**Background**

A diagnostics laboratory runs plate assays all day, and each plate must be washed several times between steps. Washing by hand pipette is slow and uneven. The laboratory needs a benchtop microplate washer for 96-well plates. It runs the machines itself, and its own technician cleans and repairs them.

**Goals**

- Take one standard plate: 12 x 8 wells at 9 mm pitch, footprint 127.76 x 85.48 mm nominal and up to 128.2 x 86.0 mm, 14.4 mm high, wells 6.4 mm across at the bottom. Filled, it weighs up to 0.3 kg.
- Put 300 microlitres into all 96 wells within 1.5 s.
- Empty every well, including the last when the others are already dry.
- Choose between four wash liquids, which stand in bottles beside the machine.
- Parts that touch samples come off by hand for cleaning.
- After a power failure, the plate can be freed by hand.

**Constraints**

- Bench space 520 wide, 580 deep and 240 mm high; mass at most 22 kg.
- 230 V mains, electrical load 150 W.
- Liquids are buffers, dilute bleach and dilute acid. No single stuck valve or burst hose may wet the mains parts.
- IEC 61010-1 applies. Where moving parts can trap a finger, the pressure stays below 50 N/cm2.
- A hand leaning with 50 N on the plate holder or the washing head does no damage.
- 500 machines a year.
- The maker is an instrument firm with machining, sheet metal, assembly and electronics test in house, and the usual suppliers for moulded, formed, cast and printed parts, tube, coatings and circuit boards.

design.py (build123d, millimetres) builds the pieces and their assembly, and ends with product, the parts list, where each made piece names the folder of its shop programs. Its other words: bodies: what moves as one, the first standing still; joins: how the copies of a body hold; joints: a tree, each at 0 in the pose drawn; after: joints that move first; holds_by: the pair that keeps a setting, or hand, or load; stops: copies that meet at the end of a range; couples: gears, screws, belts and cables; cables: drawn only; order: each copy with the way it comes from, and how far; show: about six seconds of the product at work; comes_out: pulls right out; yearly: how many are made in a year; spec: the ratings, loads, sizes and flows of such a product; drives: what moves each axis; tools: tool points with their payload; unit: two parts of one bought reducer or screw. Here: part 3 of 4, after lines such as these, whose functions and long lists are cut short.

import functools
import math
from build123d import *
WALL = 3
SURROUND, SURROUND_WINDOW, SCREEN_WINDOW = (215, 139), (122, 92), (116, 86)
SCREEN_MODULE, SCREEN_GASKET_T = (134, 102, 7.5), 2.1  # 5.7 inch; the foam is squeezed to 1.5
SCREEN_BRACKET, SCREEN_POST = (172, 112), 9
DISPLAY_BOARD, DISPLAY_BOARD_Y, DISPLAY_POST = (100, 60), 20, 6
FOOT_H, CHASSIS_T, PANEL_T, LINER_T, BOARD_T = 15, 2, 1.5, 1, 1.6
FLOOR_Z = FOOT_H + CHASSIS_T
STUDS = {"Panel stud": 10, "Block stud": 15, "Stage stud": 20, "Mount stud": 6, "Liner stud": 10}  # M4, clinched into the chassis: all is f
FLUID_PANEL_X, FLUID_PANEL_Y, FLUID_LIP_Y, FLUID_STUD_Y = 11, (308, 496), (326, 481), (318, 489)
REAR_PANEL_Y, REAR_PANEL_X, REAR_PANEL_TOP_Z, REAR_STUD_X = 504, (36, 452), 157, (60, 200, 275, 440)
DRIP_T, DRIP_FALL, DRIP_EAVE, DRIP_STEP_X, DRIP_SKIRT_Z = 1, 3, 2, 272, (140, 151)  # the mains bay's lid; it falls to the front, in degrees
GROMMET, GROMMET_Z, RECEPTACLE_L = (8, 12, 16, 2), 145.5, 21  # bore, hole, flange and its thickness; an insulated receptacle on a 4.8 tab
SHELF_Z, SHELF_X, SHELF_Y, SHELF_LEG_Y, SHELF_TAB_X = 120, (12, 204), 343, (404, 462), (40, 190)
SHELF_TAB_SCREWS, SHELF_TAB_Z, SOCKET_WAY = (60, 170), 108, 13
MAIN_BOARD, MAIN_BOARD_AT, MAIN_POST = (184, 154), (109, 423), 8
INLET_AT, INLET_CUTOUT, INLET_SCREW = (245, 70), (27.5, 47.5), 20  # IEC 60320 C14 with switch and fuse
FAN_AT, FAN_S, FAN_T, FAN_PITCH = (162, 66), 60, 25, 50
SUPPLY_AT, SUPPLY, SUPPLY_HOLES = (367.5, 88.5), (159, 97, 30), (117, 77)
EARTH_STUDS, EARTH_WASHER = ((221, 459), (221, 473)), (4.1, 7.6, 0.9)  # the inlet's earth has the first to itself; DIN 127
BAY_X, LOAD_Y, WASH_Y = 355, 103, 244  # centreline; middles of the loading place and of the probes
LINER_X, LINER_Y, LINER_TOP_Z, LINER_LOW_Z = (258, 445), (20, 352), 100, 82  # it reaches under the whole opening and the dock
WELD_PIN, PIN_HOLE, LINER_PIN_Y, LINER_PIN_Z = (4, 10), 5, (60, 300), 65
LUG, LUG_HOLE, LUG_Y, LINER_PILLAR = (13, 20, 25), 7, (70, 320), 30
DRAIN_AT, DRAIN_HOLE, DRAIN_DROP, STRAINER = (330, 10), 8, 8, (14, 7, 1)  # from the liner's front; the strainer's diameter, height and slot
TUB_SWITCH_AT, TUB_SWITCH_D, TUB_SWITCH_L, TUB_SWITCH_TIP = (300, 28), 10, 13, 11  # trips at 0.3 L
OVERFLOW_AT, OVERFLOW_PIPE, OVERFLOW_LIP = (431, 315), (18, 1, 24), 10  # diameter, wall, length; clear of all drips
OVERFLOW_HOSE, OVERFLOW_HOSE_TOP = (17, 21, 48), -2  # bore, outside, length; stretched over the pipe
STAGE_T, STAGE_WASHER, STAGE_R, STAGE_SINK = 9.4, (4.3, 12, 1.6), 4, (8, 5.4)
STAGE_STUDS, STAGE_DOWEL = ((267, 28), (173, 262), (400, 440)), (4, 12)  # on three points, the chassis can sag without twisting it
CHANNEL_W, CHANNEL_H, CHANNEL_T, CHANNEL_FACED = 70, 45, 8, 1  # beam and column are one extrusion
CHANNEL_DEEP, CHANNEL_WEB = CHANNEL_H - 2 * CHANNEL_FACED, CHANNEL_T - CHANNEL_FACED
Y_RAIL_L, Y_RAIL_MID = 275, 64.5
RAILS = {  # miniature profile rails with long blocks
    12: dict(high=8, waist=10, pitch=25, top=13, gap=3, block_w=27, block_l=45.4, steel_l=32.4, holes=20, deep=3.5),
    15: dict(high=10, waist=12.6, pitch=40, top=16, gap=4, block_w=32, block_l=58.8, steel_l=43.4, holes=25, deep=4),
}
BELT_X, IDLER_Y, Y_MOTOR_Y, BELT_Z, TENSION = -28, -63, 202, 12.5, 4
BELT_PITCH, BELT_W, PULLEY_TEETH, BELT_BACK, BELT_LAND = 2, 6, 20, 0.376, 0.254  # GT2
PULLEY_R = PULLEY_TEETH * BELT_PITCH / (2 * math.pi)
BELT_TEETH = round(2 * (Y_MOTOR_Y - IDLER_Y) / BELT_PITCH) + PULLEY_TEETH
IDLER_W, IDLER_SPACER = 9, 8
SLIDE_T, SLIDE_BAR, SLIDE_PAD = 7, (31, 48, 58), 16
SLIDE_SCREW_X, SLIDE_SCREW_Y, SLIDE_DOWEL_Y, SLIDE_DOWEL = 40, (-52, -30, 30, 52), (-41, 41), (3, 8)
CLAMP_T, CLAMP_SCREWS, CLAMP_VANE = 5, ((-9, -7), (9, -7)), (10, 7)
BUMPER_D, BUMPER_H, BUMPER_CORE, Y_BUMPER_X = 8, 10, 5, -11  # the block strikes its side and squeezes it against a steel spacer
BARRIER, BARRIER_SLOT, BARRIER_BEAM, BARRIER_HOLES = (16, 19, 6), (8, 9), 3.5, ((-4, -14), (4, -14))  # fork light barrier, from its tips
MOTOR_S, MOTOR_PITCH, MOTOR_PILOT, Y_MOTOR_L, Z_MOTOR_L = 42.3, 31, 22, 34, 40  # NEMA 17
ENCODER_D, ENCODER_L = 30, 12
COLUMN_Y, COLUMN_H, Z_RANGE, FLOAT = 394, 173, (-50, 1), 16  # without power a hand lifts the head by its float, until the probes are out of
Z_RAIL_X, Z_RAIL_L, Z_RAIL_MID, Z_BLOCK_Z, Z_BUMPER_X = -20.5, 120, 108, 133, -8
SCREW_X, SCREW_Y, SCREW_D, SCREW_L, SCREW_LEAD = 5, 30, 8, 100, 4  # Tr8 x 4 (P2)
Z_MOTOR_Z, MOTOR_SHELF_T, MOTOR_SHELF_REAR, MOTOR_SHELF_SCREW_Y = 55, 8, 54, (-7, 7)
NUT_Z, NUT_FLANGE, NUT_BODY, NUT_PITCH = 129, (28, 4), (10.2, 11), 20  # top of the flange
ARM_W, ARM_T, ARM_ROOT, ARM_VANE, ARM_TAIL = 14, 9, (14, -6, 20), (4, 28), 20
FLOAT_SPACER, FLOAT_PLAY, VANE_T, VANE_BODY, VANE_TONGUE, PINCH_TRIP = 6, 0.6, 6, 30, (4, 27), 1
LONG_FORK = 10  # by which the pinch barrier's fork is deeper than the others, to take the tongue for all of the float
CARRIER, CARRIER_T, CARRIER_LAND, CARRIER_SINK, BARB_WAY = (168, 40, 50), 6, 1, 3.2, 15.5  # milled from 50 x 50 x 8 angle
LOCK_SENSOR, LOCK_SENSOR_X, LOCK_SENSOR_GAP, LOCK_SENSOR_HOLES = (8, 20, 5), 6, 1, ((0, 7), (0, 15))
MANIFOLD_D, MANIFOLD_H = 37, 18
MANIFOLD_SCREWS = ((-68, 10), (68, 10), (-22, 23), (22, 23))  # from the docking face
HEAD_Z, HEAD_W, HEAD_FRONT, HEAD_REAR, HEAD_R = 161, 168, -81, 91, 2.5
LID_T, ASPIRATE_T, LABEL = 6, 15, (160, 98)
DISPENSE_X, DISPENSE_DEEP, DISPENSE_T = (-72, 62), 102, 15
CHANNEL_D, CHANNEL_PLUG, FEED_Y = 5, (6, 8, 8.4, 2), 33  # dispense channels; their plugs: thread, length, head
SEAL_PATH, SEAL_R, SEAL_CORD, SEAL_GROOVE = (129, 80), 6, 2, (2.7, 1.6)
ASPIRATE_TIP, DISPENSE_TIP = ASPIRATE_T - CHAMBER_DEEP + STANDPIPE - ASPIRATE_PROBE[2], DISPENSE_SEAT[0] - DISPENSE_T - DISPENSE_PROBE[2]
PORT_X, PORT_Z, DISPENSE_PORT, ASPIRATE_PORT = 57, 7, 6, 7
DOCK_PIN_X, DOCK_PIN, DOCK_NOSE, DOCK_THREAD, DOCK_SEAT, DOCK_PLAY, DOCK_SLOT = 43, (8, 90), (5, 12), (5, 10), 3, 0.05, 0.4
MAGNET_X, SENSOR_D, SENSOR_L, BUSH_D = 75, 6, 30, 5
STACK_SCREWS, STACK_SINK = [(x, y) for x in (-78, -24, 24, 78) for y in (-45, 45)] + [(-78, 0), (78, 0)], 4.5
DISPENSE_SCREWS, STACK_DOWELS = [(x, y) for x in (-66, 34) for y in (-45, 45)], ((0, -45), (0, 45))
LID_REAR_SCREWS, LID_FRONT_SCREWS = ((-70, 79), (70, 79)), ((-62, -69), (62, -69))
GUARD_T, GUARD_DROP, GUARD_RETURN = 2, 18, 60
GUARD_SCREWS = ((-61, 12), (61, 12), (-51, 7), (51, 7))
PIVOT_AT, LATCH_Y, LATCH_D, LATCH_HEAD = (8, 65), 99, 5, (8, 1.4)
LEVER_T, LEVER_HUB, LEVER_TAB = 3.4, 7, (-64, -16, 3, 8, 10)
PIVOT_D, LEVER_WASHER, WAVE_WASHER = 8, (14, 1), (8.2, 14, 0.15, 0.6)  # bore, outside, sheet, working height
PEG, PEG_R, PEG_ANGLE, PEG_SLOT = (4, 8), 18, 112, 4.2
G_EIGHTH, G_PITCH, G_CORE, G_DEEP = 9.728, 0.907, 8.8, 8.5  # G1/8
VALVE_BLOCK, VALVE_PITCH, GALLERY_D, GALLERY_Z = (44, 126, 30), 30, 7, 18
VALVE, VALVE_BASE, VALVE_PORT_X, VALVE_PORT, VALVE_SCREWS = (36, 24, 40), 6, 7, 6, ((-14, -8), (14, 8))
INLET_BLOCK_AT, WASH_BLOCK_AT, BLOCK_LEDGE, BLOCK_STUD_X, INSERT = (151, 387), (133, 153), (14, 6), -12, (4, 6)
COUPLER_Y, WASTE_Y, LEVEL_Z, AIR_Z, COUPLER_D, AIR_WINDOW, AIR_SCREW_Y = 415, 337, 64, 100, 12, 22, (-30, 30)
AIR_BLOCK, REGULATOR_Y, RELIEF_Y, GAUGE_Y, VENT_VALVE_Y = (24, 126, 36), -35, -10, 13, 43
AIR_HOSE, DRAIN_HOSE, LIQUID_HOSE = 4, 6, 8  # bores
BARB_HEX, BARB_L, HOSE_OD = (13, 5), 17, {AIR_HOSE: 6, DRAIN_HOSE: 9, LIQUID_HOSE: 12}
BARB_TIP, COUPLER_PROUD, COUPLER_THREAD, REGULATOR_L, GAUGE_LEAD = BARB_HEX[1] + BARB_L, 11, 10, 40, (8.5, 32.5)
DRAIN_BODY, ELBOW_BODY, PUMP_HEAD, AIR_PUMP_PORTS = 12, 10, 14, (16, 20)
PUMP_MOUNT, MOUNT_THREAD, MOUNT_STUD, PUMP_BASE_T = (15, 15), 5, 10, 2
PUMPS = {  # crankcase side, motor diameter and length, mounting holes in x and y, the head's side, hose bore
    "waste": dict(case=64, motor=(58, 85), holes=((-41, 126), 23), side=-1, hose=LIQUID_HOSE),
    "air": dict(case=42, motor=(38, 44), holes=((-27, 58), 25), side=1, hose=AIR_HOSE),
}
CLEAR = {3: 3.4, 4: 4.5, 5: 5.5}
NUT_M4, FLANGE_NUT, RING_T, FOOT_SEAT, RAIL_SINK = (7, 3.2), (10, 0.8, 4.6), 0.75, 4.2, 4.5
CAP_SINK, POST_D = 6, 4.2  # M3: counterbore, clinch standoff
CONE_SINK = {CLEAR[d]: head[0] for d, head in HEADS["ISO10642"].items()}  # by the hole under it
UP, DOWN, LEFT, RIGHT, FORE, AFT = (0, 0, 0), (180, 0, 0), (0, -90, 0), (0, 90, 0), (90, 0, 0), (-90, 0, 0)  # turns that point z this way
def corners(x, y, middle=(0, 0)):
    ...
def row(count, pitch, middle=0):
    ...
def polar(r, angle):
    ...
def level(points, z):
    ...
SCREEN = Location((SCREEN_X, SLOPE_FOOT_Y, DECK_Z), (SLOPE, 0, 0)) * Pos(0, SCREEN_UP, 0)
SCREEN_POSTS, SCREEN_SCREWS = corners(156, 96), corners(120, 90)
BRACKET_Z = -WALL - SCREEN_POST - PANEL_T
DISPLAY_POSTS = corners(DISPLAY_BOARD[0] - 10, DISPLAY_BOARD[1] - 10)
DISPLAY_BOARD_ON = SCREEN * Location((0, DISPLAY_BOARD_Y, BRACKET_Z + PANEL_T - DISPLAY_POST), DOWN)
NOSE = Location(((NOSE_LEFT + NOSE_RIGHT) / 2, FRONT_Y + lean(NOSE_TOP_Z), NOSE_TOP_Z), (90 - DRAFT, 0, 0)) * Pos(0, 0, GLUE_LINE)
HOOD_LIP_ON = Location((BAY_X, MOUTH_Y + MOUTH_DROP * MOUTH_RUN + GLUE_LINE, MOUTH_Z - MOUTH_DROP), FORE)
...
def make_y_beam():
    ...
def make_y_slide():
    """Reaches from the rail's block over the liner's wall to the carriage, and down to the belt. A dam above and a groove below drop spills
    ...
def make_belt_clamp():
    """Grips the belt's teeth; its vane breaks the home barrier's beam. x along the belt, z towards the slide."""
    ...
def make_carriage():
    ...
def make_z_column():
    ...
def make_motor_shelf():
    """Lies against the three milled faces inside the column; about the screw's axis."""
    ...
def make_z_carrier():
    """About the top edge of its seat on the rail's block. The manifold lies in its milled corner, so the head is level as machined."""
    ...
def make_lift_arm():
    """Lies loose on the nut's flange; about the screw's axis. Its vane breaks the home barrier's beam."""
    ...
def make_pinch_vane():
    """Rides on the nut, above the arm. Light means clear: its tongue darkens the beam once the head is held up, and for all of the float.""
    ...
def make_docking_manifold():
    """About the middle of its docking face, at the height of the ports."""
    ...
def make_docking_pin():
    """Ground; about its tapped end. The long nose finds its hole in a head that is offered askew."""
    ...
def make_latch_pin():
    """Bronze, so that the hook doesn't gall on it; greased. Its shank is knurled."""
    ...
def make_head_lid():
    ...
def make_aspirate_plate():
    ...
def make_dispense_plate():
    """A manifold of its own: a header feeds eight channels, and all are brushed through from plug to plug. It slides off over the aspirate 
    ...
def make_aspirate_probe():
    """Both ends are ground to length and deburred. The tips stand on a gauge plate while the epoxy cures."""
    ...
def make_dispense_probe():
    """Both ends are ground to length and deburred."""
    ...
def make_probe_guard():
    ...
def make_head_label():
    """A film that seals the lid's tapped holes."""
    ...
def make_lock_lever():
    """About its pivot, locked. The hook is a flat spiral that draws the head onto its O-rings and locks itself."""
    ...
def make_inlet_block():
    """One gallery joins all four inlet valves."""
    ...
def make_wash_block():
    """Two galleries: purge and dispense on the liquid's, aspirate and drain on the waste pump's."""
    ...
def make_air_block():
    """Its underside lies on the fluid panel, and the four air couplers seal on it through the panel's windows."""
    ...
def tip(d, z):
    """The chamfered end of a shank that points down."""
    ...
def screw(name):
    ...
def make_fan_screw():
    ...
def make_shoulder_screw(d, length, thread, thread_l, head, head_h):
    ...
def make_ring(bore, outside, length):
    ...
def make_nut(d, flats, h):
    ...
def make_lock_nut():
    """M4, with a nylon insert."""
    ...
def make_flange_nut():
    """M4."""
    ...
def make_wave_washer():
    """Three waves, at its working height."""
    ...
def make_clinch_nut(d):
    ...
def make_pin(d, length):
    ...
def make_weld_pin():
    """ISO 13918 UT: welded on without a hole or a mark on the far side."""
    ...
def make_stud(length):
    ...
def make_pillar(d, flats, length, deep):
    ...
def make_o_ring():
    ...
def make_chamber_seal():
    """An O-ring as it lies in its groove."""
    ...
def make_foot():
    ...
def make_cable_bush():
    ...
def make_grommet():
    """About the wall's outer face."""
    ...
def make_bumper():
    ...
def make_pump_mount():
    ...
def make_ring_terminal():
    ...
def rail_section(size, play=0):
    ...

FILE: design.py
def make_rail(size, length):
    """Along y, about the middle of its underside."""
    rail = RAILS[size]
    places = [(0, y, 0) for y in row(length // rail["pitch"], rail["pitch"])]
    with BuildPart() as bar:
        prism(rail_section(size), "y", row(2, length))
        rod(3.5, (0, rail["high"]), places, Mode.SUBTRACT)
        rod(CAP_SINK, (rail["high"] - RAIL_SINK, rail["high"]), places, Mode.SUBTRACT)
    return bar.part


def make_rail_block(size):
    rail = RAILS[size]
    with BuildPart() as block:
        brick(row(2, rail["block_w"]), row(2, rail["steel_l"]), (rail["gap"], rail["top"]))
        brick(row(2, rail["block_w"] - 0.4), row(2, rail["block_l"]), (rail["gap"], rail["top"] - 0.4))  # end caps
        prism(rail_section(size, 0.05), "y", row(2, rail["block_l"]), Mode.SUBTRACT)
        rod(3, (-rail["deep"], 0), level(corners(rail["holes"], rail["holes"]), rail["top"]), Mode.SUBTRACT)
    return block.part


def make_stepper(length, shaft):
    """NEMA 17 with an encoder on its rear; the leads leave at -y."""
    with BuildPart() as motor:
        for zs, corner in (((-8, 0), 4.5), ((9 - length, -8), 6), ((-length, 9 - length), 4.5)):
            with BuildSketch(Plane.XY.offset(zs[0])) as plan:
                Rectangle(MOTOR_S, MOTOR_S)
                chamfer(plan.vertices(), corner)
            extrude(amount=zs[1] - zs[0])
        rod(MOTOR_PILOT, (0, 2))
        rod(ENCODER_D, (-length - ENCODER_L, -length))
        rod(shaft + 0.1, (-length, 2), mode=Mode.SUBTRACT)
        rod(3, (-4.5, 0), level(MOTOR_HOLES, 0), Mode.SUBTRACT)
    return motor.part


def make_y_motor_shaft():
    with BuildPart() as shaft:
        rod(5, (-Y_MOTOR_L, 24))
        brick((-3, 3), (2, 3), (9, 24), Mode.SUBTRACT)
    return shaft.part


def make_lead_screw():
    return turned([(0, -Z_MOTOR_L), (SCREW_D / 2, -Z_MOTOR_L), (SCREW_D / 2, SCREW_L - 1), (SCREW_D / 2 - 1, SCREW_L), (0, SCREW_L)])


def make_lead_nut():
    with BuildPart() as nut:
        rod(NUT_FLANGE[0], (-NUT_FLANGE[1], 0))
        rod(NUT_BODY[0], (0, NUT_BODY[1]))
        rod(SCREW_D, (-NUT_FLANGE[1], NUT_BODY[1]), mode=Mode.SUBTRACT)
        rod(3, (-NUT_FLANGE[1], 0), [(0, y, 0) for y in row(2, NUT_PITCH)], Mode.SUBTRACT)
    return nut.part


def toothed_rim():
    """Twenty GT2 grooves between flanges, about the middle of the belt."""
    r = PULLEY_R - BELT_LAND
    with BuildSketch() as groove:
        Polygon((0.3, 0.65), (-0.75, 0.56), (-0.75, -0.56), (0.3, -0.65), align=None)
        fillet(groove.vertices().sort_by(Axis.X)[:2], 0.5)
    with BuildPart() as rim:
        with BuildSketch():
            Circle(r)
            with PolarLocations(r, PULLEY_TEETH):
                add(groove.sketch, mode=Mode.SUBTRACT)
        extrude(amount=3.5, both=True)
        rod(16, (-0.4, 0.4), [(0, 0, -3.9), (0, 0, 3.9)])
    return rim.part


SET_SCREWS = [Location((2.5, 0, 3.5), RIGHT), Location((0, 2, 3.5), AFT)]  # the second bears on the shaft's flat


def make_pulley():
    with BuildPart() as pulley:
        rod(16, (0, 7.5))
        add(toothed_rim().moved(Pos(0, 0, 11.5)))
        rod(5, (0, 16), mode=Mode.SUBTRACT)
        rod(3, (-1, 7), SET_SCREWS, Mode.SUBTRACT)
    return pulley.part


def make_set_screw():
    return turned([*tip(3, -5), (1.5, 0), (0, 0)])


def make_idler_wheel():
    with BuildPart() as wheel:
        add(toothed_rim())
        rod(8.1, row(2, IDLER_W), mode=Mode.SUBTRACT)
        rod(9.1, (-1, 1), mode=Mode.SUBTRACT)
    return wheel.part


def make_idler_core():
    """The inner rings of the idler's two ball bearings."""
    with BuildPart() as core:
        rod(8, row(2, IDLER_W))
        rod(9, (-0.95, 0.95))
        rod(5.1, row(2, IDLER_W), mode=Mode.SUBTRACT)
    return core.part


def make_belt():
    """About the idler, running to +y."""
    run, half_turn = Y_MOTOR_Y - IDLER_Y, math.pi * PULLEY_R

    def on_belt(s, depth):
        turns, s = divmod(s, run + half_turn)
        x, y = polar(PULLEY_R - depth, math.degrees(max(s - run, 0) / PULLEY_R))
        y += min(s, run)
        return (-x, run - y) if turns % 2 else (x, y)

    tooth = ((-0.68, 0), (-0.35, 0.65), (0.35, 0.65), (0.68, 0))
    with BuildPart() as belt:
        with BuildSketch():
            with Locations((0, run / 2)):
                SlotCenterToCenter(run, 2 * (PULLEY_R + BELT_BACK), rotation=90)
            Polygon(*[on_belt((k + 0.5) * BELT_PITCH + s, BELT_LAND + depth) for k in range(BELT_TEETH) for s, depth in tooth], align=None, mode=Mode.SUBTRACT)
        extrude(amount=BELT_W / 2, both=True)
    return belt.part


def make_barrier(longer=0):
    (w, length, h), (slot_w, slot_l) = BARRIER, BARRIER_SLOT
    with BuildPart() as barrier:
        brick(row(2, w), (-length, longer), (0, h))
        brick(row(2, slot_w), (-slot_l, longer), (0, h), Mode.SUBTRACT)
        rod(CLEAR[3], (0, h), level(BARRIER_HOLES, 0), Mode.SUBTRACT)
    return barrier.part


def make_lock_sensor():
    """About the foot of its sensing face."""
    w, length, h = LOCK_SENSOR
    with BuildPart() as sensor:
        brick(row(2, w), (0, length), (0, h))
        countersunk(level(LOCK_SENSOR_HOLES, h), CLEAR[3], h)
    return sensor.part


# ================================================================ bought: fluids
def tail(bore, z):
    """A barbed hose tail that starts at z: (radius, z)."""
    r = bore / 2
    return [(r, z), *[(r + rise, z + BARB_L - back) for back in (12, 6) for rise in (0, 0.5)], (r - 0.3, z + BARB_L)]


def waterway(bore):
    return bore - 1.6


def screwed_in(flats, h):
    """A hexagon with a G1/8 stud under it."""
    prism(hexagon(flats), "z", (0, h))
    add(turned([*tip(G_EIGHTH, -7), (G_EIGHTH / 2, 0), (0, 0)]))


def hose_tail(bore, places):
    barb = turned([(0, 0), *tail(bore, 0), (0, BARB_L)])
    with Locations(*places):
        add(barb)


def make_barb(bore):
    with BuildPart() as barb:
        screwed_in(*BARB_HEX)
        hose_tail(bore, [Pos(0, 0, BARB_HEX[1])])
        rod(waterway(bore), (-7, BARB_TIP), mode=Mode.SUBTRACT)
    return barb.part


ELBOW_TAIL = Location((ELBOW_BODY / 2, 0, BARB_HEX[1] + ELBOW_BODY / 2), RIGHT)


def make_air_elbow():
    """Its body swivels on the stud."""
    with BuildPart() as elbow:
        screwed_in(*BARB_HEX)
        prism(rounded(ELBOW_BODY, ELBOW_BODY, 2), "z", (BARB_HEX[1], BARB_HEX[1] + ELBOW_BODY))
        hose_tail(AIR_HOSE, [ELBOW_TAIL])
        rod(AIR_HOSE, (-7, ELBOW_TAIL.position.Z + AIR_HOSE / 2), mode=Mode.SUBTRACT)
        rod(waterway(AIR_HOSE), (-ELBOW_BODY / 2, BARB_L), [ELBOW_TAIL], Mode.SUBTRACT)
    return elbow.part


def make_plug(d, length, head, head_h):
    with BuildPart() as plug:
        add(turned([*tip(d, -length), (d / 2, 0), (head / 2, 0), (head / 2, head_h), (0, head_h)]))
        prism(hexagon(round(d / 2)), "z", (-2, head_h), Mode.SUBTRACT)
    return plug.part


def coupler_socket():
    """The body of a quick coupler, with its thumb latch."""
    rod(15, (3, COUPLER_PROUD))
    brick((6, 10), (-4, 4), (6, COUPLER_PROUD - 1))
    rod(8, (2, COUPLER_PROUD), mode=Mode.SUBTRACT)

def make_panel_coupler():
    with BuildPart() as coupler:
        prism(hexagon(16), "z", (0, 3))
        rod(COUPLER_D, (-COUPLER_THREAD, 0))
        hose_tail(LIQUID_HOSE, [Location((0, 0, -COUPLER_THREAD), DOWN)])
        coupler_socket()
        rod(waterway(LIQUID_HOSE), (-COUPLER_THREAD - BARB_L, 2), mode=Mode.SUBTRACT)
    return coupler.part


def make_air_coupler():
    with BuildPart() as coupler:
        screwed_in(15, 3)
        coupler_socket()
        rod(3, (-7, 2), mode=Mode.SUBTRACT)
    return coupler.part


def make_valve():
    w, d, h = VALVE
    with BuildPart() as valve:
        prism(rounded(w, d, 2), "z", (0, VALVE_BASE))
        prism(rounded(21, 22, 3), "z", (VALVE_BASE, h - 5))  # coil
        prism(rounded(8, 6, 1), "z", (h - 5, h))  # plug
        rod(CLEAR[3], (0, VALVE_BASE), level(VALVE_SCREWS, 0), Mode.SUBTRACT)
        rod(VALVE_PORT, (0, 4), [(x, 0, 0) for x in row(2, 2 * VALVE_PORT_X)], Mode.SUBTRACT)
    return valve.part


def make_regulator():
    with BuildPart() as regulator:
        screwed_in(17, 6)
        rod(22, (6, REGULATOR_L))
        hose_tail(AIR_HOSE, [Pos(0, 0, REGULATOR_L)])
        rod(waterway(AIR_HOSE), (-7, REGULATOR_L + BARB_L), mode=Mode.SUBTRACT)
    return regulator.part


def make_relief_valve():
    with BuildPart() as valve:
        screwed_in(*BARB_HEX)
        rod(12, (BARB_HEX[1], 24))
        rod(3, (-7, 4), mode=Mode.SUBTRACT)
    return valve.part


def make_pressure_sensor():
    with BuildPart() as sensor:
        screwed_in(15, 6)
        rod(2 * GAUGE_LEAD[0], (6, GAUGE_LEAD[1] + 5.5))
        rod(3, (-7, 4), mode=Mode.SUBTRACT)
    return sensor.part


def make_drain_elbow():
    """About the liner's underside. Its spigot is welded in, flush with the floor."""
    outlet = [Location((0, DRAIN_BODY / 2, -DRAIN_DROP), AFT)]
    with BuildPart() as elbow:
        prism(rounded(DRAIN_BODY, DRAIN_BODY, 2), "z", (-DRAIN_DROP - 5, 0))
        rod(DRAIN_HOLE - 0.2, (0, LINER_T))
        hose_tail(DRAIN_HOSE, outlet)
        rod(DRAIN_HOSE, (-DRAIN_DROP - 2.5, LINER_T), mode=Mode.SUBTRACT)
        rod(waterway(DRAIN_HOSE), (-DRAIN_BODY / 2, BARB_L), outlet, Mode.SUBTRACT)
    return elbow.part


def make_strainer():
    """About the liner's floor. Its stem sticks in the drain elbow; it pulls out to be rinsed."""
    d, h, slot = STRAINER
    with BuildPart() as strainer:
        add(turned([(0, -5), (DRAIN_HOSE / 2 - 0.3, -5), (DRAIN_HOSE / 2 + 0.02, -4), (DRAIN_HOSE / 2 + 0.02, 0), (d / 2, 0), (d / 2, h - 1), (d / 2 - 1, h), (0, h)]))
        rod(waterway(DRAIN_HOSE), (-5, h - 1.5), mode=Mode.SUBTRACT)
        with BuildSketch(), PolarLocations(0, 4, angular_range=180):
            Rectangle(2 * d, slot)
        extrude(amount=h - 1.5, mode=Mode.SUBTRACT)
    return strainer.part


def make_tub_switch():
    """About the liner's floor, which its flange seals on; the prism points up."""
    r, tip_z = TUB_SWITCH_D / 2, TUB_SWITCH_TIP
    return turned([*tip(TUB_SWITCH_D, -TUB_SWITCH_L), (r, 0), (8, 0), (8, 3), (4, 3), (4, tip_z - 3.5), (0.5, tip_z), (0, tip_z)])


def pump_ports(kind):
    """Outlet and inlet: in the two ends of the waste pump's head, side by side in the air pump's."""
    half, (spacing, z) = PUMPS[kind]["case"] / 2, AIR_PUMP_PORTS
    if kind == "waste":
        return [Location((x, -half - PUMP_HEAD / 2, PUMP_BASE_T + half), way) for x, way in ((half, RIGHT), (-half, LEFT))]
    return [Location((x, half + PUMP_HEAD, z), AFT) for x in row(2, spacing)]


def make_pump(kind):
    """A diaphragm pump: foot plate, crankcase, motor to +x, head to one side."""
    pump = PUMPS[kind]
    case, (motor_d, motor_l), (xs, y) = pump["case"], pump["motor"], pump["holes"]
    axis = PUMP_BASE_T + case / 2
    with BuildPart() as body:
        prism(rounded(xs[1] - xs[0] + 14, 2 * y + 14, 4, [(sum(xs) / 2, 0)]), "z", (0, PUMP_BASE_T))
        prism(rounded(case, case, 4, [(0, axis)]), "y", row(2, case + PUMP_HEAD, pump["side"] * PUMP_HEAD / 2))
        rod(motor_d, (0, case / 2 + motor_l), [Location((0, 0, axis), RIGHT)])
        hose_tail(pump["hose"], pump_ports(kind))
        rod(waterway(pump["hose"]), (-5, BARB_L), pump_ports(kind), Mode.SUBTRACT)
        rod(CLEAR[4], (0, PUMP_BASE_T), [(x, side * y, 0) for x in xs for side in (-1, 1)], Mode.SUBTRACT)
    return body.part


# ================================================================ bought: electrics
TERMINAL_X, TERMINAL_Z, TERMINAL_Y = 71, 17, dict(zip(("L", "N", "PE", "-", "-2", "+", "+2"), row(7, 9.5, -12.25)))
MAINS_PINS, SWITCH_TABS, INLET_DEEP = {"L": (-7, -15.5), "N": (7, -15.5), "PE": (0, -11.5)}, (4, 10.5, 17.5), 24


def make_supply():
    length, w, h = SUPPLY
    edge, middle = length / 2 - 17, TERMINAL_Y["-"]
    with BuildPart() as supply:
        brick((-length / 2, edge), row(2, w), (0, h))
        brick(row(2, length), row(2, w), (0, 1.5))
        brick((edge, edge + 15), row(2, 68, middle), (0, TERMINAL_Z))
        for y in row(8, 9.5, middle):
            brick((edge, edge + 15), row(2, 1.5, y), (0, h - 5))
        rod(6.5, (0, 2.5), [(TERMINAL_X, y, TERMINAL_Z) for y in TERMINAL_Y.values()])
        for x in row(12, 10, -8.5):  # vents
            brick(row(2, 4, x), row(2, w - 20), (h - 1, h), Mode.SUBTRACT)
        rod(3, (0, 3), level(corners(*SUPPLY_HOLES), 0), Mode.SUBTRACT)
    return supply.part


def make_terminal_cover():
    """Clips onto the ribs between the supply's terminals."""
    edge, top = SUPPLY[0] / 2 - 17, SUPPLY[2] - 5
    with BuildPart() as cover:
        brick((edge, edge + 16), row(2, 68, TERMINAL_Y["-"]), (top, top + 1))
        brick((edge + 15, edge + 16), row(2, 68, TERMINAL_Y["-"]), (top - 4, top))
    return cover.part


def make_mains_inlet():
    """IEC 60320 C14, with the fuse drawer and the switch above it."""
    x, low, high = SWITCH_TABS
    with BuildPart() as inlet:
        with BuildSketch():
            RectangleRounded(31, 51.5, 2)
            SlotCenterToCenter(2 * INLET_SCREW, 10)
        extrude(amount=3)
        prism(rounded(INLET_CUTOUT[0] - 0.4, INLET_CUTOUT[1] - 0.4, 2.3), "z", (-INLET_DEEP, 0))
        prism(outline([(-12.3, -21.8), (12.3, -21.8), (12.3, -10.2), (7.3, -5.2), (-7.3, -5.2), (-12.3, -10.2)]), "z", (-13.5, 3), Mode.SUBTRACT)
        with Locations(*level(MAINS_PINS.values(), -14)):
            Box(2, 4, 15.5, align=LOW)
        with Locations(*level([*MAINS_PINS.values(), *corners(2 * x, high - low, (0, (low + high) / 2))], -INLET_DEEP)):
            Box(0.8, 4.8, 16)
        prism(rounded(23, 7, 1, [(0, 0.3)]), "z", (3, 3.6))  # fuse drawer
        prism(outline([(-8.8, 3), (8.8, 3), (8.8, 6.6), (0, 3.8), (-8.8, 3.8)]), "y", (7.7, 20.3))  # rocker
        with Locations(*[(x, 0, 3) for x in row(2, 2 * INLET_SCREW)]):
            CounterSinkHole(CLEAR[3] / 2, CONE_SINK[CLEAR[3]] / 2, 3, 90)
    return inlet.part


def make_fan_frame():
    with BuildPart() as frame:
        for z in (0, FAN_T - 4):
            prism(rounded(FAN_S, FAN_S, 4), "z", (z, z + 4))
        rod(FAN_S - 0.4, (0, FAN_T))
        rod(57, (0, FAN_T), mode=Mode.SUBTRACT)
        rod(31, (0, 3))
        with BuildSketch(), PolarLocations(22, 3, -90):
            Rectangle(14.5, 3.8)
        extrude(amount=3)
        rod(3.8, (0, FAN_T), level(corners(FAN_PITCH, FAN_PITCH), 0), Mode.SUBTRACT)
    return frame.part


def make_fan_rotor():
    with BuildPart() as rotor:
        rod(31, (3, FAN_T - 0.5))
        with PolarLocations(20, 7), Locations(Location((0, 0, 14), (50, 0, 0))):
            Box(13, 20, 1)
    return rotor.part


def make_level_socket():
    """GX12; about the panel's back."""
    with BuildPart() as socket:
        add(turned([(0, -6.5), (6, -6.5), (6, -2), (7.5, -2), (7.5, 0), (6, 0), (6, 9.5), (4.8, 9.5), (4.8, 1), (0, 1)]))
        rod(1, (-10, 7.5), [(0, y, 0) for y in row(2, 5.4)])
    return socket.part


def make_screen_frame():
    """About the middle of its back."""
    w, h, t = SCREEN_MODULE
    with BuildPart() as frame:
        prism(rounded(w, h, 2), "z", (0, t))
        prism(rounded(*SCREEN_WINDOW, 1), "z", (t - 1, t), Mode.SUBTRACT)
        rod(3, (0, 5.5), level(SCREEN_SCREWS, 0), Mode.SUBTRACT)
    return frame.part


def make_screen_glass():
    with BuildPart() as glass:
        prism(rounded(*SCREEN_WINDOW, 1), "z", (SCREEN_MODULE[2] - 1, SCREEN_MODULE[2]))
    return glass.part


# ================================================================ places of the small parts
def at(frame, points, z=0, way=UP):
    """Places on a frame, for points of its own plane."""
    return [frame * Location((*p, z)[:3], way) for p in points]


WORLD = Location()
SHELF_TOP, MOTOR_SHELF_SCREW_Z, LEVER_TOP = SHELF_Z + PANEL_T, Z_MOTOR_Z + MOTOR_SHELF_T / 2, LEVER_WASHER[1] + LEVER_T
Z_RAIL = Z_STAGE * Location((Z_RAIL_X, 0, Z_RAIL_MID), FORE)
BUMPERS = at(Y_STAGE, Y_BUMPERS) + at(Z_STAGE, [(x, 0, z) for x, z in Z_BUMPERS], way=FORE)
MODULE_ON = SCREEN * Pos(0, 0, BRACKET_Z + PANEL_T)
DRAIN, TUB_SWITCH = LINER_ON * Pos(*DRAIN_AT), LINER_ON * Pos(*TUB_SWITCH_AT, LINER_T)
LINER_PINS = at(WORLD, [(LINER_X[0], y) for y in LINER_PIN_Y], LINER_PIN_Z, LEFT) + at(LINER_ON, [(BAY_X + x, WASH_Y - LINER_Y[0]) for x, _ in TROUGH_PINS], LINER_T)
PANEL_NUTS = at(WORLD, FLUID_PANEL_FEET + SHELF_FEET + REAR_PANEL_FEET, FLOOR_Z + PANEL_T) + at(WORLD, PARTITION_FEET, FLOOR_Z + CHASSIS_T)
BARRIERS = [Y_STAGE * Y_BARRIER, Z_STAGE * Z_BARRIER, NUT * PINCH_BARRIER]
EARTH_RINGS = at(WORLD, EARTH_STUDS, FLOOR_Z + NUT_M4[1])
LIQUID_COUPLERS = at(WORLD, [(FLUID_PANEL_X, y, PORT_LEVEL) for y in (*INLET_Y, WASTE_Y)], way=LEFT)
LEVEL_SOCKETS = at(WORLD, [(FLUID_PANEL_X + PANEL_T, y, LEVEL_Z) for y in (WASTE_Y, *INLET_Y)], way=LEFT)
INLET_PORTS, WASH_PORTS = (at(block, [(-VALVE_BLOCK[0] / 2, y) for y in VALVE_Y], GALLERY_Z, LEFT) for block in (INLET_BLOCK, WASH_BLOCK))
PURGE_PORT, DISPENSE_OUT, ASPIRATE_IN, DRAIN_IN = WASH_PORTS
GALLERY_ENDS = [Location((VALVE_PORT_X, side * VALVE_BLOCK[1] / 2, GALLERY_Z), way) for side, way in ((-1, FORE), (1, AFT))]
(INLET_OUT, INLET_END), (WASH_IN, WASTE_OUT) = ([block * end for end in GALLERY_ENDS] for block in (INLET_BLOCK, WASH_BLOCK))
AIR_OUT, AIR_END = (AIR_BLOCK_ON * Location((0, side * AIR_BLOCK[1] / 2, AIR_BLOCK[2] / 2), way) for side, way in ((-1, FORE), (1, AFT)))
REGULATOR, RELIEF, GAUGE = at(AIR_BLOCK_ON, [(0, y) for y in (REGULATOR_Y, RELIEF_Y, GAUGE_Y)], AIR_BLOCK[2])
DISPENSE_BARB, ASPIRATE_BARB = at(MANIFOLD, [(x, MANIFOLD_D) for x in row(2, 2 * PORT_X)], way=AFT)
CLINCH_PLACES = {
    "chassis": [p * Location((0, 0, -WALL - CHASSIS_T), DOWN) for p in COVER_SCREWS],
    "fluid panel": at(WORLD, SHELF_SEATS, SHELF_Z - PANEL_T, DOWN),
    "shelf": at(WORLD, [(x, REAR_PANEL_Y - 2 * PANEL_T) for x in SHELF_TAB_SCREWS], SHELF_TAB_Z, FORE),
    "partition": at(WORLD, [(x, y + CHASSIS_T, z) for x, y, z in DRIP_SCREWS], way=AFT),
}
SMALL_CLINCH_PLACES = at(INLET_ON, [(x, 0) for x in row(2, 2 * INLET_SCREW)], -PANEL_T, DOWN) + at(WORLD, [(x, REAR_PANEL_Y - PANEL_T, z) for x, z in INLET_PLATE_HOLES], way=FORE)

if __name__ == "__main__":
    clinch_m3, clinch_m4, clinch_m5, lock_nut, flange_nut = make_clinch_nut(3), make_clinch_nut(4), make_clinch_nut(5), make_lock_nut(), make_flange_nut()
    liner_pillar, screen_pillar, lug, weld_pin = make_pillar(4, 7, LINER_PILLAR, 10), make_pillar(3, 5.5, SCREEN_POST, SCREEN_POST / 2), make_liner_lug(), make_weld_pin()
    foot, mount, terminal, bumper, barrier = make_foot(), make_pump_mount(), make_ring_terminal(), make_bumper(), make_barrier()
    valve, barbs, coupler_nut, air_coupler = make_valve(), {bore: make_barb(bore) for bore in HOSE_OD}, make_nut(COUPLER_D, 15, 3), make_air_coupler()
    panel_coupler, level_socket, socket_nut, fan_screw, set_screw = make_panel_coupler(), make_level_socket(), make_nut(COUPLER_D, 14, 2), make_fan_screw(), make_set_screw()
    posts, studs = {length: make_ring(3, POST_D, length) for length in (MAIN_POST, DISPLAY_POST)}, {name: make_stud(length) for name, length in STUDS.items()}
    plug, channel_plug, insert = make_plug(G_EIGHTH, 7, 14, 3), make_plug(*CHANNEL_PLUG), make_ring(3, INSERT[0], -INSERT[1])
    slide_dowel, stack_dowel, stage_dowel, dock_pin = make_pin(*SLIDE_DOWEL), make_pin(3, 10), make_pin(*STAGE_DOWEL), make_docking_pin()
    stage_washer, lever_washer, float_spacer, o_ring = make_ring(*STAGE_WASHER), make_ring(PIVOT_D + 0.1, *LEVER_WASHER), make_ring(3.2, FLOAT_SPACER, ARM_T + FLOAT), make_o_ring()
    aspirate_probe, dispense_probe, bumper_spacer = make_aspirate_probe(), make_dispense_probe(), make_ring(3.2, BUMPER_CORE, BUMPER_H)
    earth_stud, earth_nut, earth_washer = make_stud(15), make_nut(4, *NUT_M4), make_ring(*EARTH_WASHER)
    assembly = Compound(children=[
        # ---- chassis
        WORLD * make_chassis(),  # Chassis-1
        *[p * clinch_m5 for p in at(WORLD, FEET, FLOOR_Z)],  # Clinch nut M5
        *[p * clinch_m4 for places in CLINCH_PLACES.values() for p in places],  # Clinch nut M4
        *[p * foot for p in at(WORLD, FEET, FOOT_H)],  # Foot
        *[p * screw("Foot screw") for p in at(WORLD, FEET, FOOT_H - FOOT_SEAT, DOWN)],  # Foot screw
        *[p * studs["Panel stud"] for p in at(WORLD, STUD_PLACES["Panel stud"], FOOT_H)],  # Panel stud
        *[p * studs["Block stud"] for p in at(WORLD, STUD_PLACES["Block stud"], FOOT_H)],  # Block stud
        *[p * studs["Stage stud"] for p in at(WORLD, STUD_PLACES["Stage stud"], FOOT_H)],  # Stage stud
        *[p * studs["Mount stud"] for p in at(WORLD, STUD_PLACES["Mount stud"], FOOT_H)],  # Mount stud
        *[p * studs["Liner stud"] for p in at(WORLD, STUD_PLACES["Liner stud"], FOOT_H)],  # Liner stud
        *[p * flange_nut for p in PANEL_NUTS],  # Panel nut
        *[p * earth_stud for p in at(WORLD, EARTH_STUDS, FOOT_H)],  # Earth stud
        *[p * earth_nut for p in at(WORLD, EARTH_STUDS, FLOOR_Z)],  # Earth nut
        *[p * terminal for p in EARTH_RINGS],  # Earth terminal
        *[p * Pos(0, 0, RING_T) * earth_washer for p in EARTH_RINGS],  # Earth washer
        *[p * Pos(0, 0, RING_T + EARTH_WASHER[2]) * lock_nut for p in EARTH_RINGS],  # Earth lock nut
        # ---- pumps and valves
        *[p * mount for p in at(WORLD, MOUNT_FEET, FLOOR_Z)],  # Pump mount
        *[p * Pos(0, 0, PUMP_BASE_T) * lock_nut for p in PUMP_FEET],  # Mount nut
        PUMP_ON["waste"] * make_pump("waste"),  # Waste pump-1
        PUMP_ON["air"] * make_pump("air"),  # Air pump-1
        INLET_BLOCK * make_inlet_block(),  # Inlet block-1
        WASH_BLOCK * make_wash_block(),  # Wash block-1
        AIR_BLOCK_ON * make_air_block(),  # Air block-1
        *[p * flange_nut for p in at(WORLD, BLOCK_FEET, FLOOR_Z + BLOCK_LEDGE[1])],  # Block nut
        *[p * insert for seat in VALVES for p in at(seat, VALVE_SCREWS)],  # Valve insert
        *[p * valve for p in VALVES[:-1]],  # Valve
        VALVES[-1] * valve,  # Vent valve-1
        *[p * screw("Valve screw") for seat in VALVES for p in at(seat, VALVE_SCREWS, VALVE_BASE)],  # Valve screw
        PURGE_PORT * make_air_elbow(),  # Air elbow-1
        AIR_OUT * barbs[AIR_HOSE],  # Air barb-1
        *[p * barbs[LIQUID_HOSE] for p in (*INLET_PORTS, INLET_OUT, WASH_IN, DISPENSE_OUT, ASPIRATE_IN, WASTE_OUT, DISPENSE_BARB, ASPIRATE_BARB)],  # Liquid barb
        DRAIN_IN * barbs[DRAIN_HOSE],  # Drain barb-1
        *[p * plug for p in (INLET_END, AIR_END, *[HEAD * end for end in HEADER_ENDS])],  # Port plug
        REGULATOR * make_regulator(),  # Regulator-1
        RELIEF * make_relief_valve(),  # Relief valve-1
        GAUGE * make_pressure_sensor(),  # Pressure sensor-1
        # ---- fluid panel
        WORLD * make_fluid_panel(),  # Fluid panel-1
        *[p * panel_coupler for p in LIQUID_COUPLERS[:-1]],  # Liquid coupler
        LIQUID_COUPLERS[-1] * panel_coupler,  # Waste coupler-1
        *[p * Location((0, 0, -PANEL_T), DOWN) * coupler_nut for p in LIQUID_COUPLERS],  # Coupler nut
        *[p * air_coupler for p in at(AIR_BLOCK_ON, [(0, y) for y in VALVE_Y], way=DOWN)],  # Air coupler
        *[p * screw("Air block screw") for p in at(AIR_BLOCK_ON, [(0, y) for y in AIR_SCREW_Y], -PANEL_T, DOWN)],  # Air block screw
        *[p * level_socket for p in LEVEL_SOCKETS],  # Level socket
        *[p * Pos(0, 0, PANEL_T) * socket_nut for p in LEVEL_SOCKETS],  # Socket nut
        # ---- electrics
        WORLD * make_partition(),  # Partition-1
        SUPPLY_ON * make_supply(),  # Power supply-1
        SUPPLY_ON * make_terminal_cover(),  # Terminal cover-1
        *[p * screw("Supply screw") for p in at(SUPPLY_ON, corners(*SUPPLY_HOLES), -CHASSIS_T, DOWN)],  # Supply screw
        GROMMET_ON * make_grommet(),  # Grommet-1
        WORLD * make_drip_lid(),  # Drip lid-1
        *[p * Pos(0, 0, DRIP_T) * screw("Drip lid screw") for p in at(WORLD, DRIP_SCREWS, way=FORE)],  # Drip lid screw
        WORLD * make_rear_panel(),  # Rear panel-1
        WORLD * make_inlet_plate(),  # Inlet plate-1
        *[p * screw("Inlet plate screw") for p in at(WORLD, [(x, REAR_PANEL_Y + PANEL_T, z) for x, z in INLET_PLATE_HOLES], way=AFT)],  # Inlet plate screw
        INLET_ON * make_mains_inlet(),  # Mains inlet-1
        *[p * clinch_m3 for p in SMALL_CLINCH_PLACES],  # Clinch nut M3
        *[p * screw("Inlet screw") for p in at(INLET_ON, [(x, 0) for x in row(2, 2 * INLET_SCREW)], 3)],  # Inlet screw
        FAN_ON * make_fan_frame(),  # Fan frame-1
        FAN_ON * make_fan_rotor(),  # Fan rotor-1
        *[p * fan_screw for p in at(FAN_ON, corners(FAN_PITCH, FAN_PITCH), FAN_T + PANEL_T)],  # Fan screw
        WORLD * make_shelf(),  # Shelf-1
        *[p * screw("Shelf screw") for p in at(WORLD, SHELF_SEATS, SHELF_TOP)],  # Shelf screw
        *[p * screw("Shelf tab screw") for p in at(WORLD, [(x, REAR_PANEL_Y) for x in SHELF_TAB_SCREWS], SHELF_TAB_Z, AFT)],  # Shelf tab screw
        *[p * posts[MAIN_POST] for p in at(MAIN_BOARD_ON, MAIN_POSTS, -MAIN_POST)],  # Board standoff
        MAIN_BOARD_ON * make_main_board(),  # Main board-1
        *[p * screw("Board screw") for p in at(MAIN_BOARD_ON, MAIN_POSTS, BOARD_T)],  # Board screw
        # ---- bay
        LINER_ON * make_bay_liner(),  # Bay liner-1
        *[p * lug for p in at(WORLD, [(LINER_X[1], y) for y in LUG_Y], FLOOR_Z + LINER_PILLAR)],  # Liner lug
        *[p * weld_pin for p in LINER_PINS],  # Weld pin
        *[p * liner_pillar for p in at(WORLD, LINER_STUDS, FLOOR_Z)],  # Liner pillar
        *[p * screw("Liner screw") for p in at(WORLD, LINER_STUDS, FLOOR_Z + LINER_PILLAR + LINER_T)],  # Liner screw
        DRAIN * make_drain_elbow(),  # Drain elbow-1
        DRAIN * Pos(0, 0, LINER_T) * make_strainer(),  # Drain strainer-1
        TUB_SWITCH * make_tub_switch(),  # Tub switch-1
        TUB_SWITCH * Location((0, 0, -LINER_T), DOWN) * make_nut(TUB_SWITCH_D, 14, 4),  # Tub switch nut-1
        OVERFLOW * Pos(0, 0, OVERFLOW_LIP - OVERFLOW_PIPE[2]) * make_overflow_pipe(),  # Overflow pipe-1
        OVERFLOW * Location((0, 0, OVERFLOW_HOSE_TOP), DOWN) * make_ring(*OVERFLOW_HOSE),  # Overflow hose-1
        TROUGH_ON * make_trough(),  # Trough-1
        # ---- stage plate
        Pos(0, 0, STAGE_Z) * make_stage_plate(),  # Stage plate-1
        *[p * stage_washer for p in at(WORLD, STAGE_STUDS, FLOOR_Z)],  # Stage washer
        *[p * flange_nut for p in at(WORLD, STAGE_STUDS, STAGE_Z)],  # Stage nut
        *[p * stage_dowel for p in at(WORLD, STAGE_DOWELS, STAGE_Z - STAGE_DOWEL[1] / 2)],  # Stage dowel
        *[p * screw("Base screw") for p in at(WORLD, STAGE_SCREWS, STAGE_Z - STAGE_T + STAGE_SINK[1], DOWN)],  # Base screw
        # ---- Y stage
        Y_STAGE * make_y_beam(),  # Y beam-1
        Y_STAGE * Pos(0, Y_RAIL_MID, 0) * make_rail(12, Y_RAIL_L),  # Y rail-1
        Y_STAGE * make_rail_block(12),  # Y block-1
        *[p * screw("Y rail screw") for p in at(Y_STAGE, Y_RAIL_HOLES, RAILS[12]["high"] - RAIL_SINK)],  # Y rail screw
        Y_MOTOR * make_stepper(Y_MOTOR_L, 5),  # Y motor-1
        Y_MOTOR * make_y_motor_shaft(),  # Y motor shaft-1
        *[p * screw("Y motor screw") for p in at(Y_MOTOR, MOTOR_HOLES, CHANNEL_WEB)],  # Y motor screw
        PULLEY * make_pulley(),  # Pulley-1
        *[PULLEY * p * Pos(0, 0, 5) * set_screw for p in SET_SCREWS],  # Set screw
        IDLER * Pos(0, 0, -BELT_Z) * make_ring(5.3, 8, IDLER_SPACER),  # Idler spacer-1
        IDLER * make_idler_core(),  # Idler core-1
        IDLER * make_idler_wheel(),  # Idler wheel-1
        IDLER * Pos(0, 0, IDLER_W / 2) * screw("Idler screw"),  # Idler screw-1
        Y_STAGE * Pos(BELT_X, IDLER_Y, BELT_Z) * make_belt(),  # Belt-1
        SLIDE * make_y_slide(),  # Y slide-1
        *[p * screw("Slide screw") for p in at(SLIDE, corners(RAILS[12]["holes"], RAILS[12]["holes"]), SLIDE_T - 4)],  # Slide screw
        CLAMP * make_belt_clamp(),  # Belt clamp-1
        *[p * screw("Clamp screw") for p in at(CLAMP, CLAMP_SCREWS, -CLAMP_T, DOWN)],  # Clamp screw
        *[p * slide_dowel for p in at(SLIDE, [(SLIDE_SCREW_X, y) for y in SLIDE_DOWEL_Y], SLIDE_T - SLIDE_DOWEL[1] / 2)],  # Slide dowel
        CARRIAGE_ON * make_carriage(),  # Carriage-1
        *[p * screw("Carriage screw") for p in at(SLIDE, [(SLIDE_SCREW_X, y) for y in SLIDE_SCREW_Y], 3.5, DOWN)],  # Carriage screw
        *[p * bumper_spacer for p in BUMPERS],  # Bumper spacer
        *[p * bumper for p in BUMPERS],  # Bumper
        *[p * Pos(0, 0, BUMPER_H) * screw("Bumper screw") for p in BUMPERS],  # Bumper screw
        *[p * barrier for p in BARRIERS[:2]],  # Light barrier
        BARRIERS[2] * make_barrier(LONG_FORK),  # Pinch barrier-1

        *[p * screw("Barrier screw") for seat in BARRIERS for p in at(seat, BARRIER_HOLES, BARRIER[2])],  # Barrier screw
        # ---- Z stage
        Z_STAGE * make_z_column(),  # Z column-1
        Z_RAIL * make_rail(15, Z_RAIL_L),  # Z rail-1
        Z_RAIL * Pos(0, Z_BLOCK_Z - Z_RAIL_MID, 0) * make_rail_block(15),  # Z block-1
        *[p * screw("Z rail screw") for p in at(Z_STAGE, [(x, RAIL_SINK - RAILS[15]["high"], z) for x, z in Z_RAIL_HOLES], way=FORE)],  # Z rail screw
        Z_STAGE * Pos(SCREW_X, SCREW_Y, Z_MOTOR_Z) * make_motor_shelf(),  # Motor shelf-1
        *[Z_STAGE * Location((side * CHANNEL_W / 2, SCREW_Y + y, MOTOR_SHELF_SCREW_Z), way) * screw("Motor shelf screw") for side, way in ((-1, LEFT), (1, RIGHT)) for y in MOTOR_SHELF_SCREW_Y],  # Motor shelf screw
        Z_MOTOR * make_stepper(Z_MOTOR_L, SCREW_D),  # Z motor-1
        Z_MOTOR * make_lead_screw(),  # Lead screw-1
        *[p * screw("Z motor screw") for p in at(Z_MOTOR, MOTOR_HOLES, MOTOR_SHELF_T - 3.5)],  # Z motor screw
        NUT * make_lead_nut(),  # Lead nut-1
        NUT * make_lift_arm(),  # Lift arm-1
        *[p * float_spacer for p in at(NUT, FLOAT_SCREWS)],  # Float spacer
        NUT * Pos(0, 0, ARM_T + FLOAT) * make_pinch_vane(),  # Pinch vane-1
        *[p * screw("Float screw") for p in at(NUT, FLOAT_SCREWS, ARM_T + FLOAT + VANE_T)],  # Float screw
        CARRIER_ON * make_z_carrier(),  # Z carrier-1
        *[p * screw("Carrier screw") for p in at(CARRIER_ON, [(x, CARRIER_SINK - CARRIER_T, z) for x, z in Z_BLOCK_SCREWS], way=FORE)],  # Carrier screw
        *[p * screw("Arm screw") for p in at(CARRIER_ON, [(x, CARRIER_SINK - CARRIER_T, z) for x, z in ARM_SCREWS], way=FORE)],  # Arm screw
        CARRIER_ON * Pos(0, DOCK_Y + LATCH_Y - HEAD_REAR, 0) * make_latch_pin(),  # Latch pin-1
        MANIFOLD * make_docking_manifold(),  # Docking manifold-1
        *[p * screw("Manifold screw") for p in at(MANIFOLD, MANIFOLD_SCREWS, MANIFOLD_TOP + CARRIER_T)],  # Manifold screw
        *[p * Pos(0, 0, -DOCK_SEAT) * dock_pin for p in at(CARRIER_ON, DOCK_PIN_SEATS, way=FORE)],  # Docking pin
        *[p * Pos(0, 0, CARRIER_T + CARRIER_LAND) * screw("Pin screw") for p in at(CARRIER_ON, DOCK_PIN_SEATS, way=AFT)],  # Pin screw
        *[p * o_ring for p in at(MANIFOLD, [(x, SEAL_GROOVE[1] / 2) for x in row(2, 2 * PORT_X)], way=AFT)],  # Port ring
        MANIFOLD * Location((MAGNET_X, 0.5, 0), AFT) * make_pin(SENSOR_D, SENSOR_L),  # Head sensor-1
        CARRIER_ON * Location((MAGNET_X, CARRIER_LAND, PORT_Z - HEAD_TOP), AFT) * make_cable_bush(),  # Cable bush-1
        CARRIER_ON * LOCK_SENSOR_ON * make_lock_sensor(),  # Lock sensor-1
        *[p * screw("Sensor screw") for p in at(CARRIER_ON * LOCK_SENSOR_ON, LOCK_SENSOR_HOLES, LOCK_SENSOR[2])],  # Sensor screw
        # ---- head
        HEAD * make_aspirate_plate(),  # Aspirate plate-1
        HEAD * make_dispense_plate(),  # Dispense plate-1
        HEAD * Pos(0, 0, ASPIRATE_T) * make_head_lid(),  # Head lid-1
        HEAD * Pos(0, 0, ASPIRATE_T - SEAL_GROOVE[1] / 2) * make_chamber_seal(),  # Chamber seal-1
        HEAD * Pos(-PORT_X, FEED_Y, -SEAL_GROOVE[1] / 2) * o_ring,  # Feed ring-1
        *[p * channel_plug for ends, way in zip(CHANNEL_ENDS, (LEFT, RIGHT)) for p in at(HEAD, ends, way=way)],  # Channel plug
        *[p * stack_dowel for p in at(HEAD, STACK_DOWELS, -5)],  # Stack dowel
        *[p * aspirate_probe for p in at(HEAD, ASPIRATE_PROBES, ASPIRATE_TIP)],  # Aspirate probe
        *[p * dispense_probe for p in at(HEAD, DISPENSE_PROBES, DISPENSE_TIP)],  # Dispense probe
        *[p * screw("Stack screw") for p in at(HEAD, STACK_SCREWS, STACK_SINK, DOWN)],  # Stack screw
        *[p * screw("Dispense screw") for p in at(HEAD, DISPENSE_SCREWS, -DISPENSE_T, DOWN)],  # Dispense screw
        *[p * screw("Lid screw") for p in at(HEAD, LID_FRONT_SCREWS, HEAD_TOP)],  # Lid screw
        *[p * screw("Lid button screw") for p in at(HEAD, LID_REAR_SCREWS, HEAD_TOP)],  # Lid button screw
        HEAD * Location((MAGNET_X, HEAD_REAR - 3.2, PORT_Z), AFT) * make_pin(SENSOR_D, 3),  # Head magnet-1
        HEAD * Pos(0, 0, HEAD_TOP) * make_head_label(),  # Head label-1
        HEAD * make_probe_guard(),  # Probe guard-1
        *[p * screw("Guard screw") for p in at(HEAD, [(x, HEAD_FRONT - GUARD_T, z) for x, z in GUARD_SCREWS], way=FORE)],  # Guard screw
        PIVOT * lever_washer,  # Thrust washer-1
        PIVOT * Pos(0, 0, LEVER_WASHER[1]) * make_lock_lever(),  # Lock lever-1
        PIVOT * Pos(*polar(PEG_R, PEG_ANGLE), LEVER_TOP - PEG[1]) * make_pin(*PEG),  # Lever peg-1
        PIVOT * Pos(0, 0, LEVER_TOP) * make_wave_washer(),  # Wave washer-1
        PIVOT * Pos(0, 0, LEVER_TOP + WAVE_WASHER[3]) * lever_washer,  # Lever shim-1
        PIVOT * Pos(0, 0, -LID_T) * make_shoulder_screw(PIVOT_D, 12, 6, 11, 13, 5.5),  # Lever pivot-1
        # ---- cover
        WORLD * make_cover(),  # Cover-1
        HOOD_LIP_ON * make_hood_lip(),  # Hood lip-1
        NOSE * make_nose(),  # Nose-1
        *[p * screw("Cover screw") for p in COVER_SCREWS],  # Cover screw
        SCREEN * make_screen_surround(),  # Screen surround-1
        SCREEN * Pos(0, 0, -WALL - SCREEN_GASKET_T) * make_screen_gasket(),  # Screen gasket-1
        MODULE_ON * make_screen_frame(),  # Screen frame-1
        MODULE_ON * make_screen_glass(),  # Screen glass-1
        SCREEN * Pos(0, 0, BRACKET_Z) * make_screen_bracket(),  # Screen bracket-1
        *[p * screen_pillar for p in at(MODULE_ON, SCREEN_POSTS)],  # Screen pillar
        *[p * screw("Pillar screw") for p in at(SCREEN, SCREEN_POSTS)],  # Pillar screw
        *[p * screw("Bracket screw") for p in at(SCREEN, SCREEN_POSTS, BRACKET_Z, DOWN)],  # Bracket screw
        *[p * screw("Screen screw") for p in at(SCREEN, SCREEN_SCREWS, BRACKET_Z, DOWN)],  # Screen screw
        *[p * posts[DISPLAY_POST] for p in at(DISPLAY_BOARD_ON, DISPLAY_POSTS, -DISPLAY_POST)],  # Display standoff
        DISPLAY_BOARD_ON * make_display_board(),  # Display board-1
        *[p * screw("Display board screw") for p in at(DISPLAY_BOARD_ON, DISPLAY_POSTS, BOARD_T)],  # Display board screw
    ])


# ================================================================ hoses and looms
def spot(place, x=0, y=0, z=0):
    return tuple((place * Pos(x, y, z)).position)


def run(d, finish, way, start=(), end=()):
    """A cable on the frame, along straight runs with round bends; start and end are its points on a moving body."""
    points = [Vector(p) for p in way]
    heads = [(b - a).normalized() for a, b in zip(points, points[1:])]
    through = [(points[0], heads[0])]
    for corner, before, after in zip(points[1:], heads, heads[1:]):
        back = 3.15 * d * math.tan(math.radians(before.get_angle(after)) / 2)
        through += [(corner - before * back, before), (corner + after * back, after)]
    through.append((points[-1], heads[-1]))
    laid = [["frame", [round(v, 2) for v in p], [round(v, 4) for v in head]] for p, head in through]
    return {"d": d, "finish": finish, "through": [*start, *laid, *end]}


def hose(bore, first, *corners_on_the_way, last=None, end=()):
    # A soft silicone hose is pushed over its barbs and clipped; it is drawn from tip to tip
    return run(HOSE_OD[bore], "#e9e6dc rubber", [first, *corners_on_the_way, *([last] if last else [])], end=end)


def swerve(a, b, way):
    """The way from a to b as an S, which leaves and arrives along one direction."""
    straight = Vector(way) * (Vector(b) - Vector(a)).dot(Vector(way)) / 4
    return a, tuple(Vector(a) + straight), tuple(Vector(b) - straight), b


def barb_tip(port):
    return spot(port, z=BARB_TIP)


def coupler_tip(coupler):
    return spot(coupler, z=-COUPLER_THREAD - BARB_L)


LOOM_Z, LOOM_Y, LOOM_X, LOOP_Y, Y_LEAD_Y, Y_HOME_X, PURGE_Z = 153, SHELF_Y - 9, 214, 372, 339, 191, 77
PAIR, SIGNAL, MAINS, CORE_D = 2.4, 3, 2.4, 1.6
GREY, BLACK = "grey rubber", "black rubber"


def front_lead(socket, d, finish, drop_z, *way):
    """Up from a socket on the main board's front edge, over the shelf's edge and down."""
    x, y, z = spot(MAIN_BOARD_ON, FRONT_SOCKETS[socket], SOCKET_FRONT_Y, BOARD_T + SOCKET_H)
    return run(d, finish, [(x, y, z), (x, y, LOOM_Z), (x, LOOM_Y, LOOM_Z), (x, LOOM_Y, drop_z), *[(x, *p[1:]) if p[0] is None else p for p in way]])


def right_lead(socket, d, finish, over_x, *way, end=(), shift=0):
    """Up from a socket on the main board's right edge, and across."""
    x, y, z = spot(MAIN_BOARD_ON, SOCKET_RIGHT_X, RIGHT_SOCKETS[socket] + shift, BOARD_T + SOCKET_H)
    return run(d, finish, [(x, y, z), (x, y, LOOM_Z), (over_x, y, LOOM_Z), *[(p[0], y, p[2]) if p[1] is None else p for p in way]], end=end)


def twin(lead):
    """A lead as two cores, side by side."""
    def core(side, finish):
        off = Vector(1, 1, 1) * side * 0.7
        moved = lambda p, head: [round(v, 2) for v in Vector(p) + off - Vector(head) * off.dot(Vector(head))]
        return {"d": CORE_D, "finish": finish, "through": [[body, moved(p, head), head] for body, p, head in lead["through"]]}
    return [core(-1, "red rubber"), core(1, BLACK)]


def valve_lead(socket, valve, lane_z):
    x, y, z = spot(valve, z=VALVE[2])
    return front_lead(socket, PAIR, BLACK, lane_z, (x, y, lane_z), (x, y, z))


def supply_terminal(name, out=0):
    return spot(SUPPLY_ON, TERMINAL_X + 3.25 + out, TERMINAL_Y[name], TERMINAL_Z + 1.25)


def inlet_lead(x, y, rise=0):
    """From a tab of the inlet straight through its receptacle, to the corner of the first bend; with rise, on up or down from there."""
    corner = -INLET_DEEP - RECEPTACLE_L - 3.15 * MAINS
    return [spot(INLET_ON, x, y, -INLET_DEEP - 8), spot(INLET_ON, x, y, corner), *([spot(INLET_ON, x, y + rise, corner)] if rise else [])]


def mains_lead(colour, way, pole, out):
    """It comes down beside the supply, and ends under a terminal."""
    riser = supply_terminal(pole, out)
    return run(MAINS, colour, [*way, (*riser[:2], way[-1][2]), riser, supply_terminal(pole)])


def supply_lead(colour, pole, out, shift):
    """From the main board through the grommet, and down to a terminal."""
    x, y, z = spot(MAIN_BOARD_ON, SOCKET_RIGHT_X, RIGHT_SOCKETS["supply"] + shift, BOARD_T + SOCKET_H)
    riser = supply_terminal(pole, out)
    return run(MAINS, colour, [(x, y, z), (x, y, GROMMET_Z), (riser[0], y, GROMMET_Z), riser, supply_terminal(pole)])


def carrier_point(point, head):
    return [["carrier", [round(v, 2) for v in point], head]]
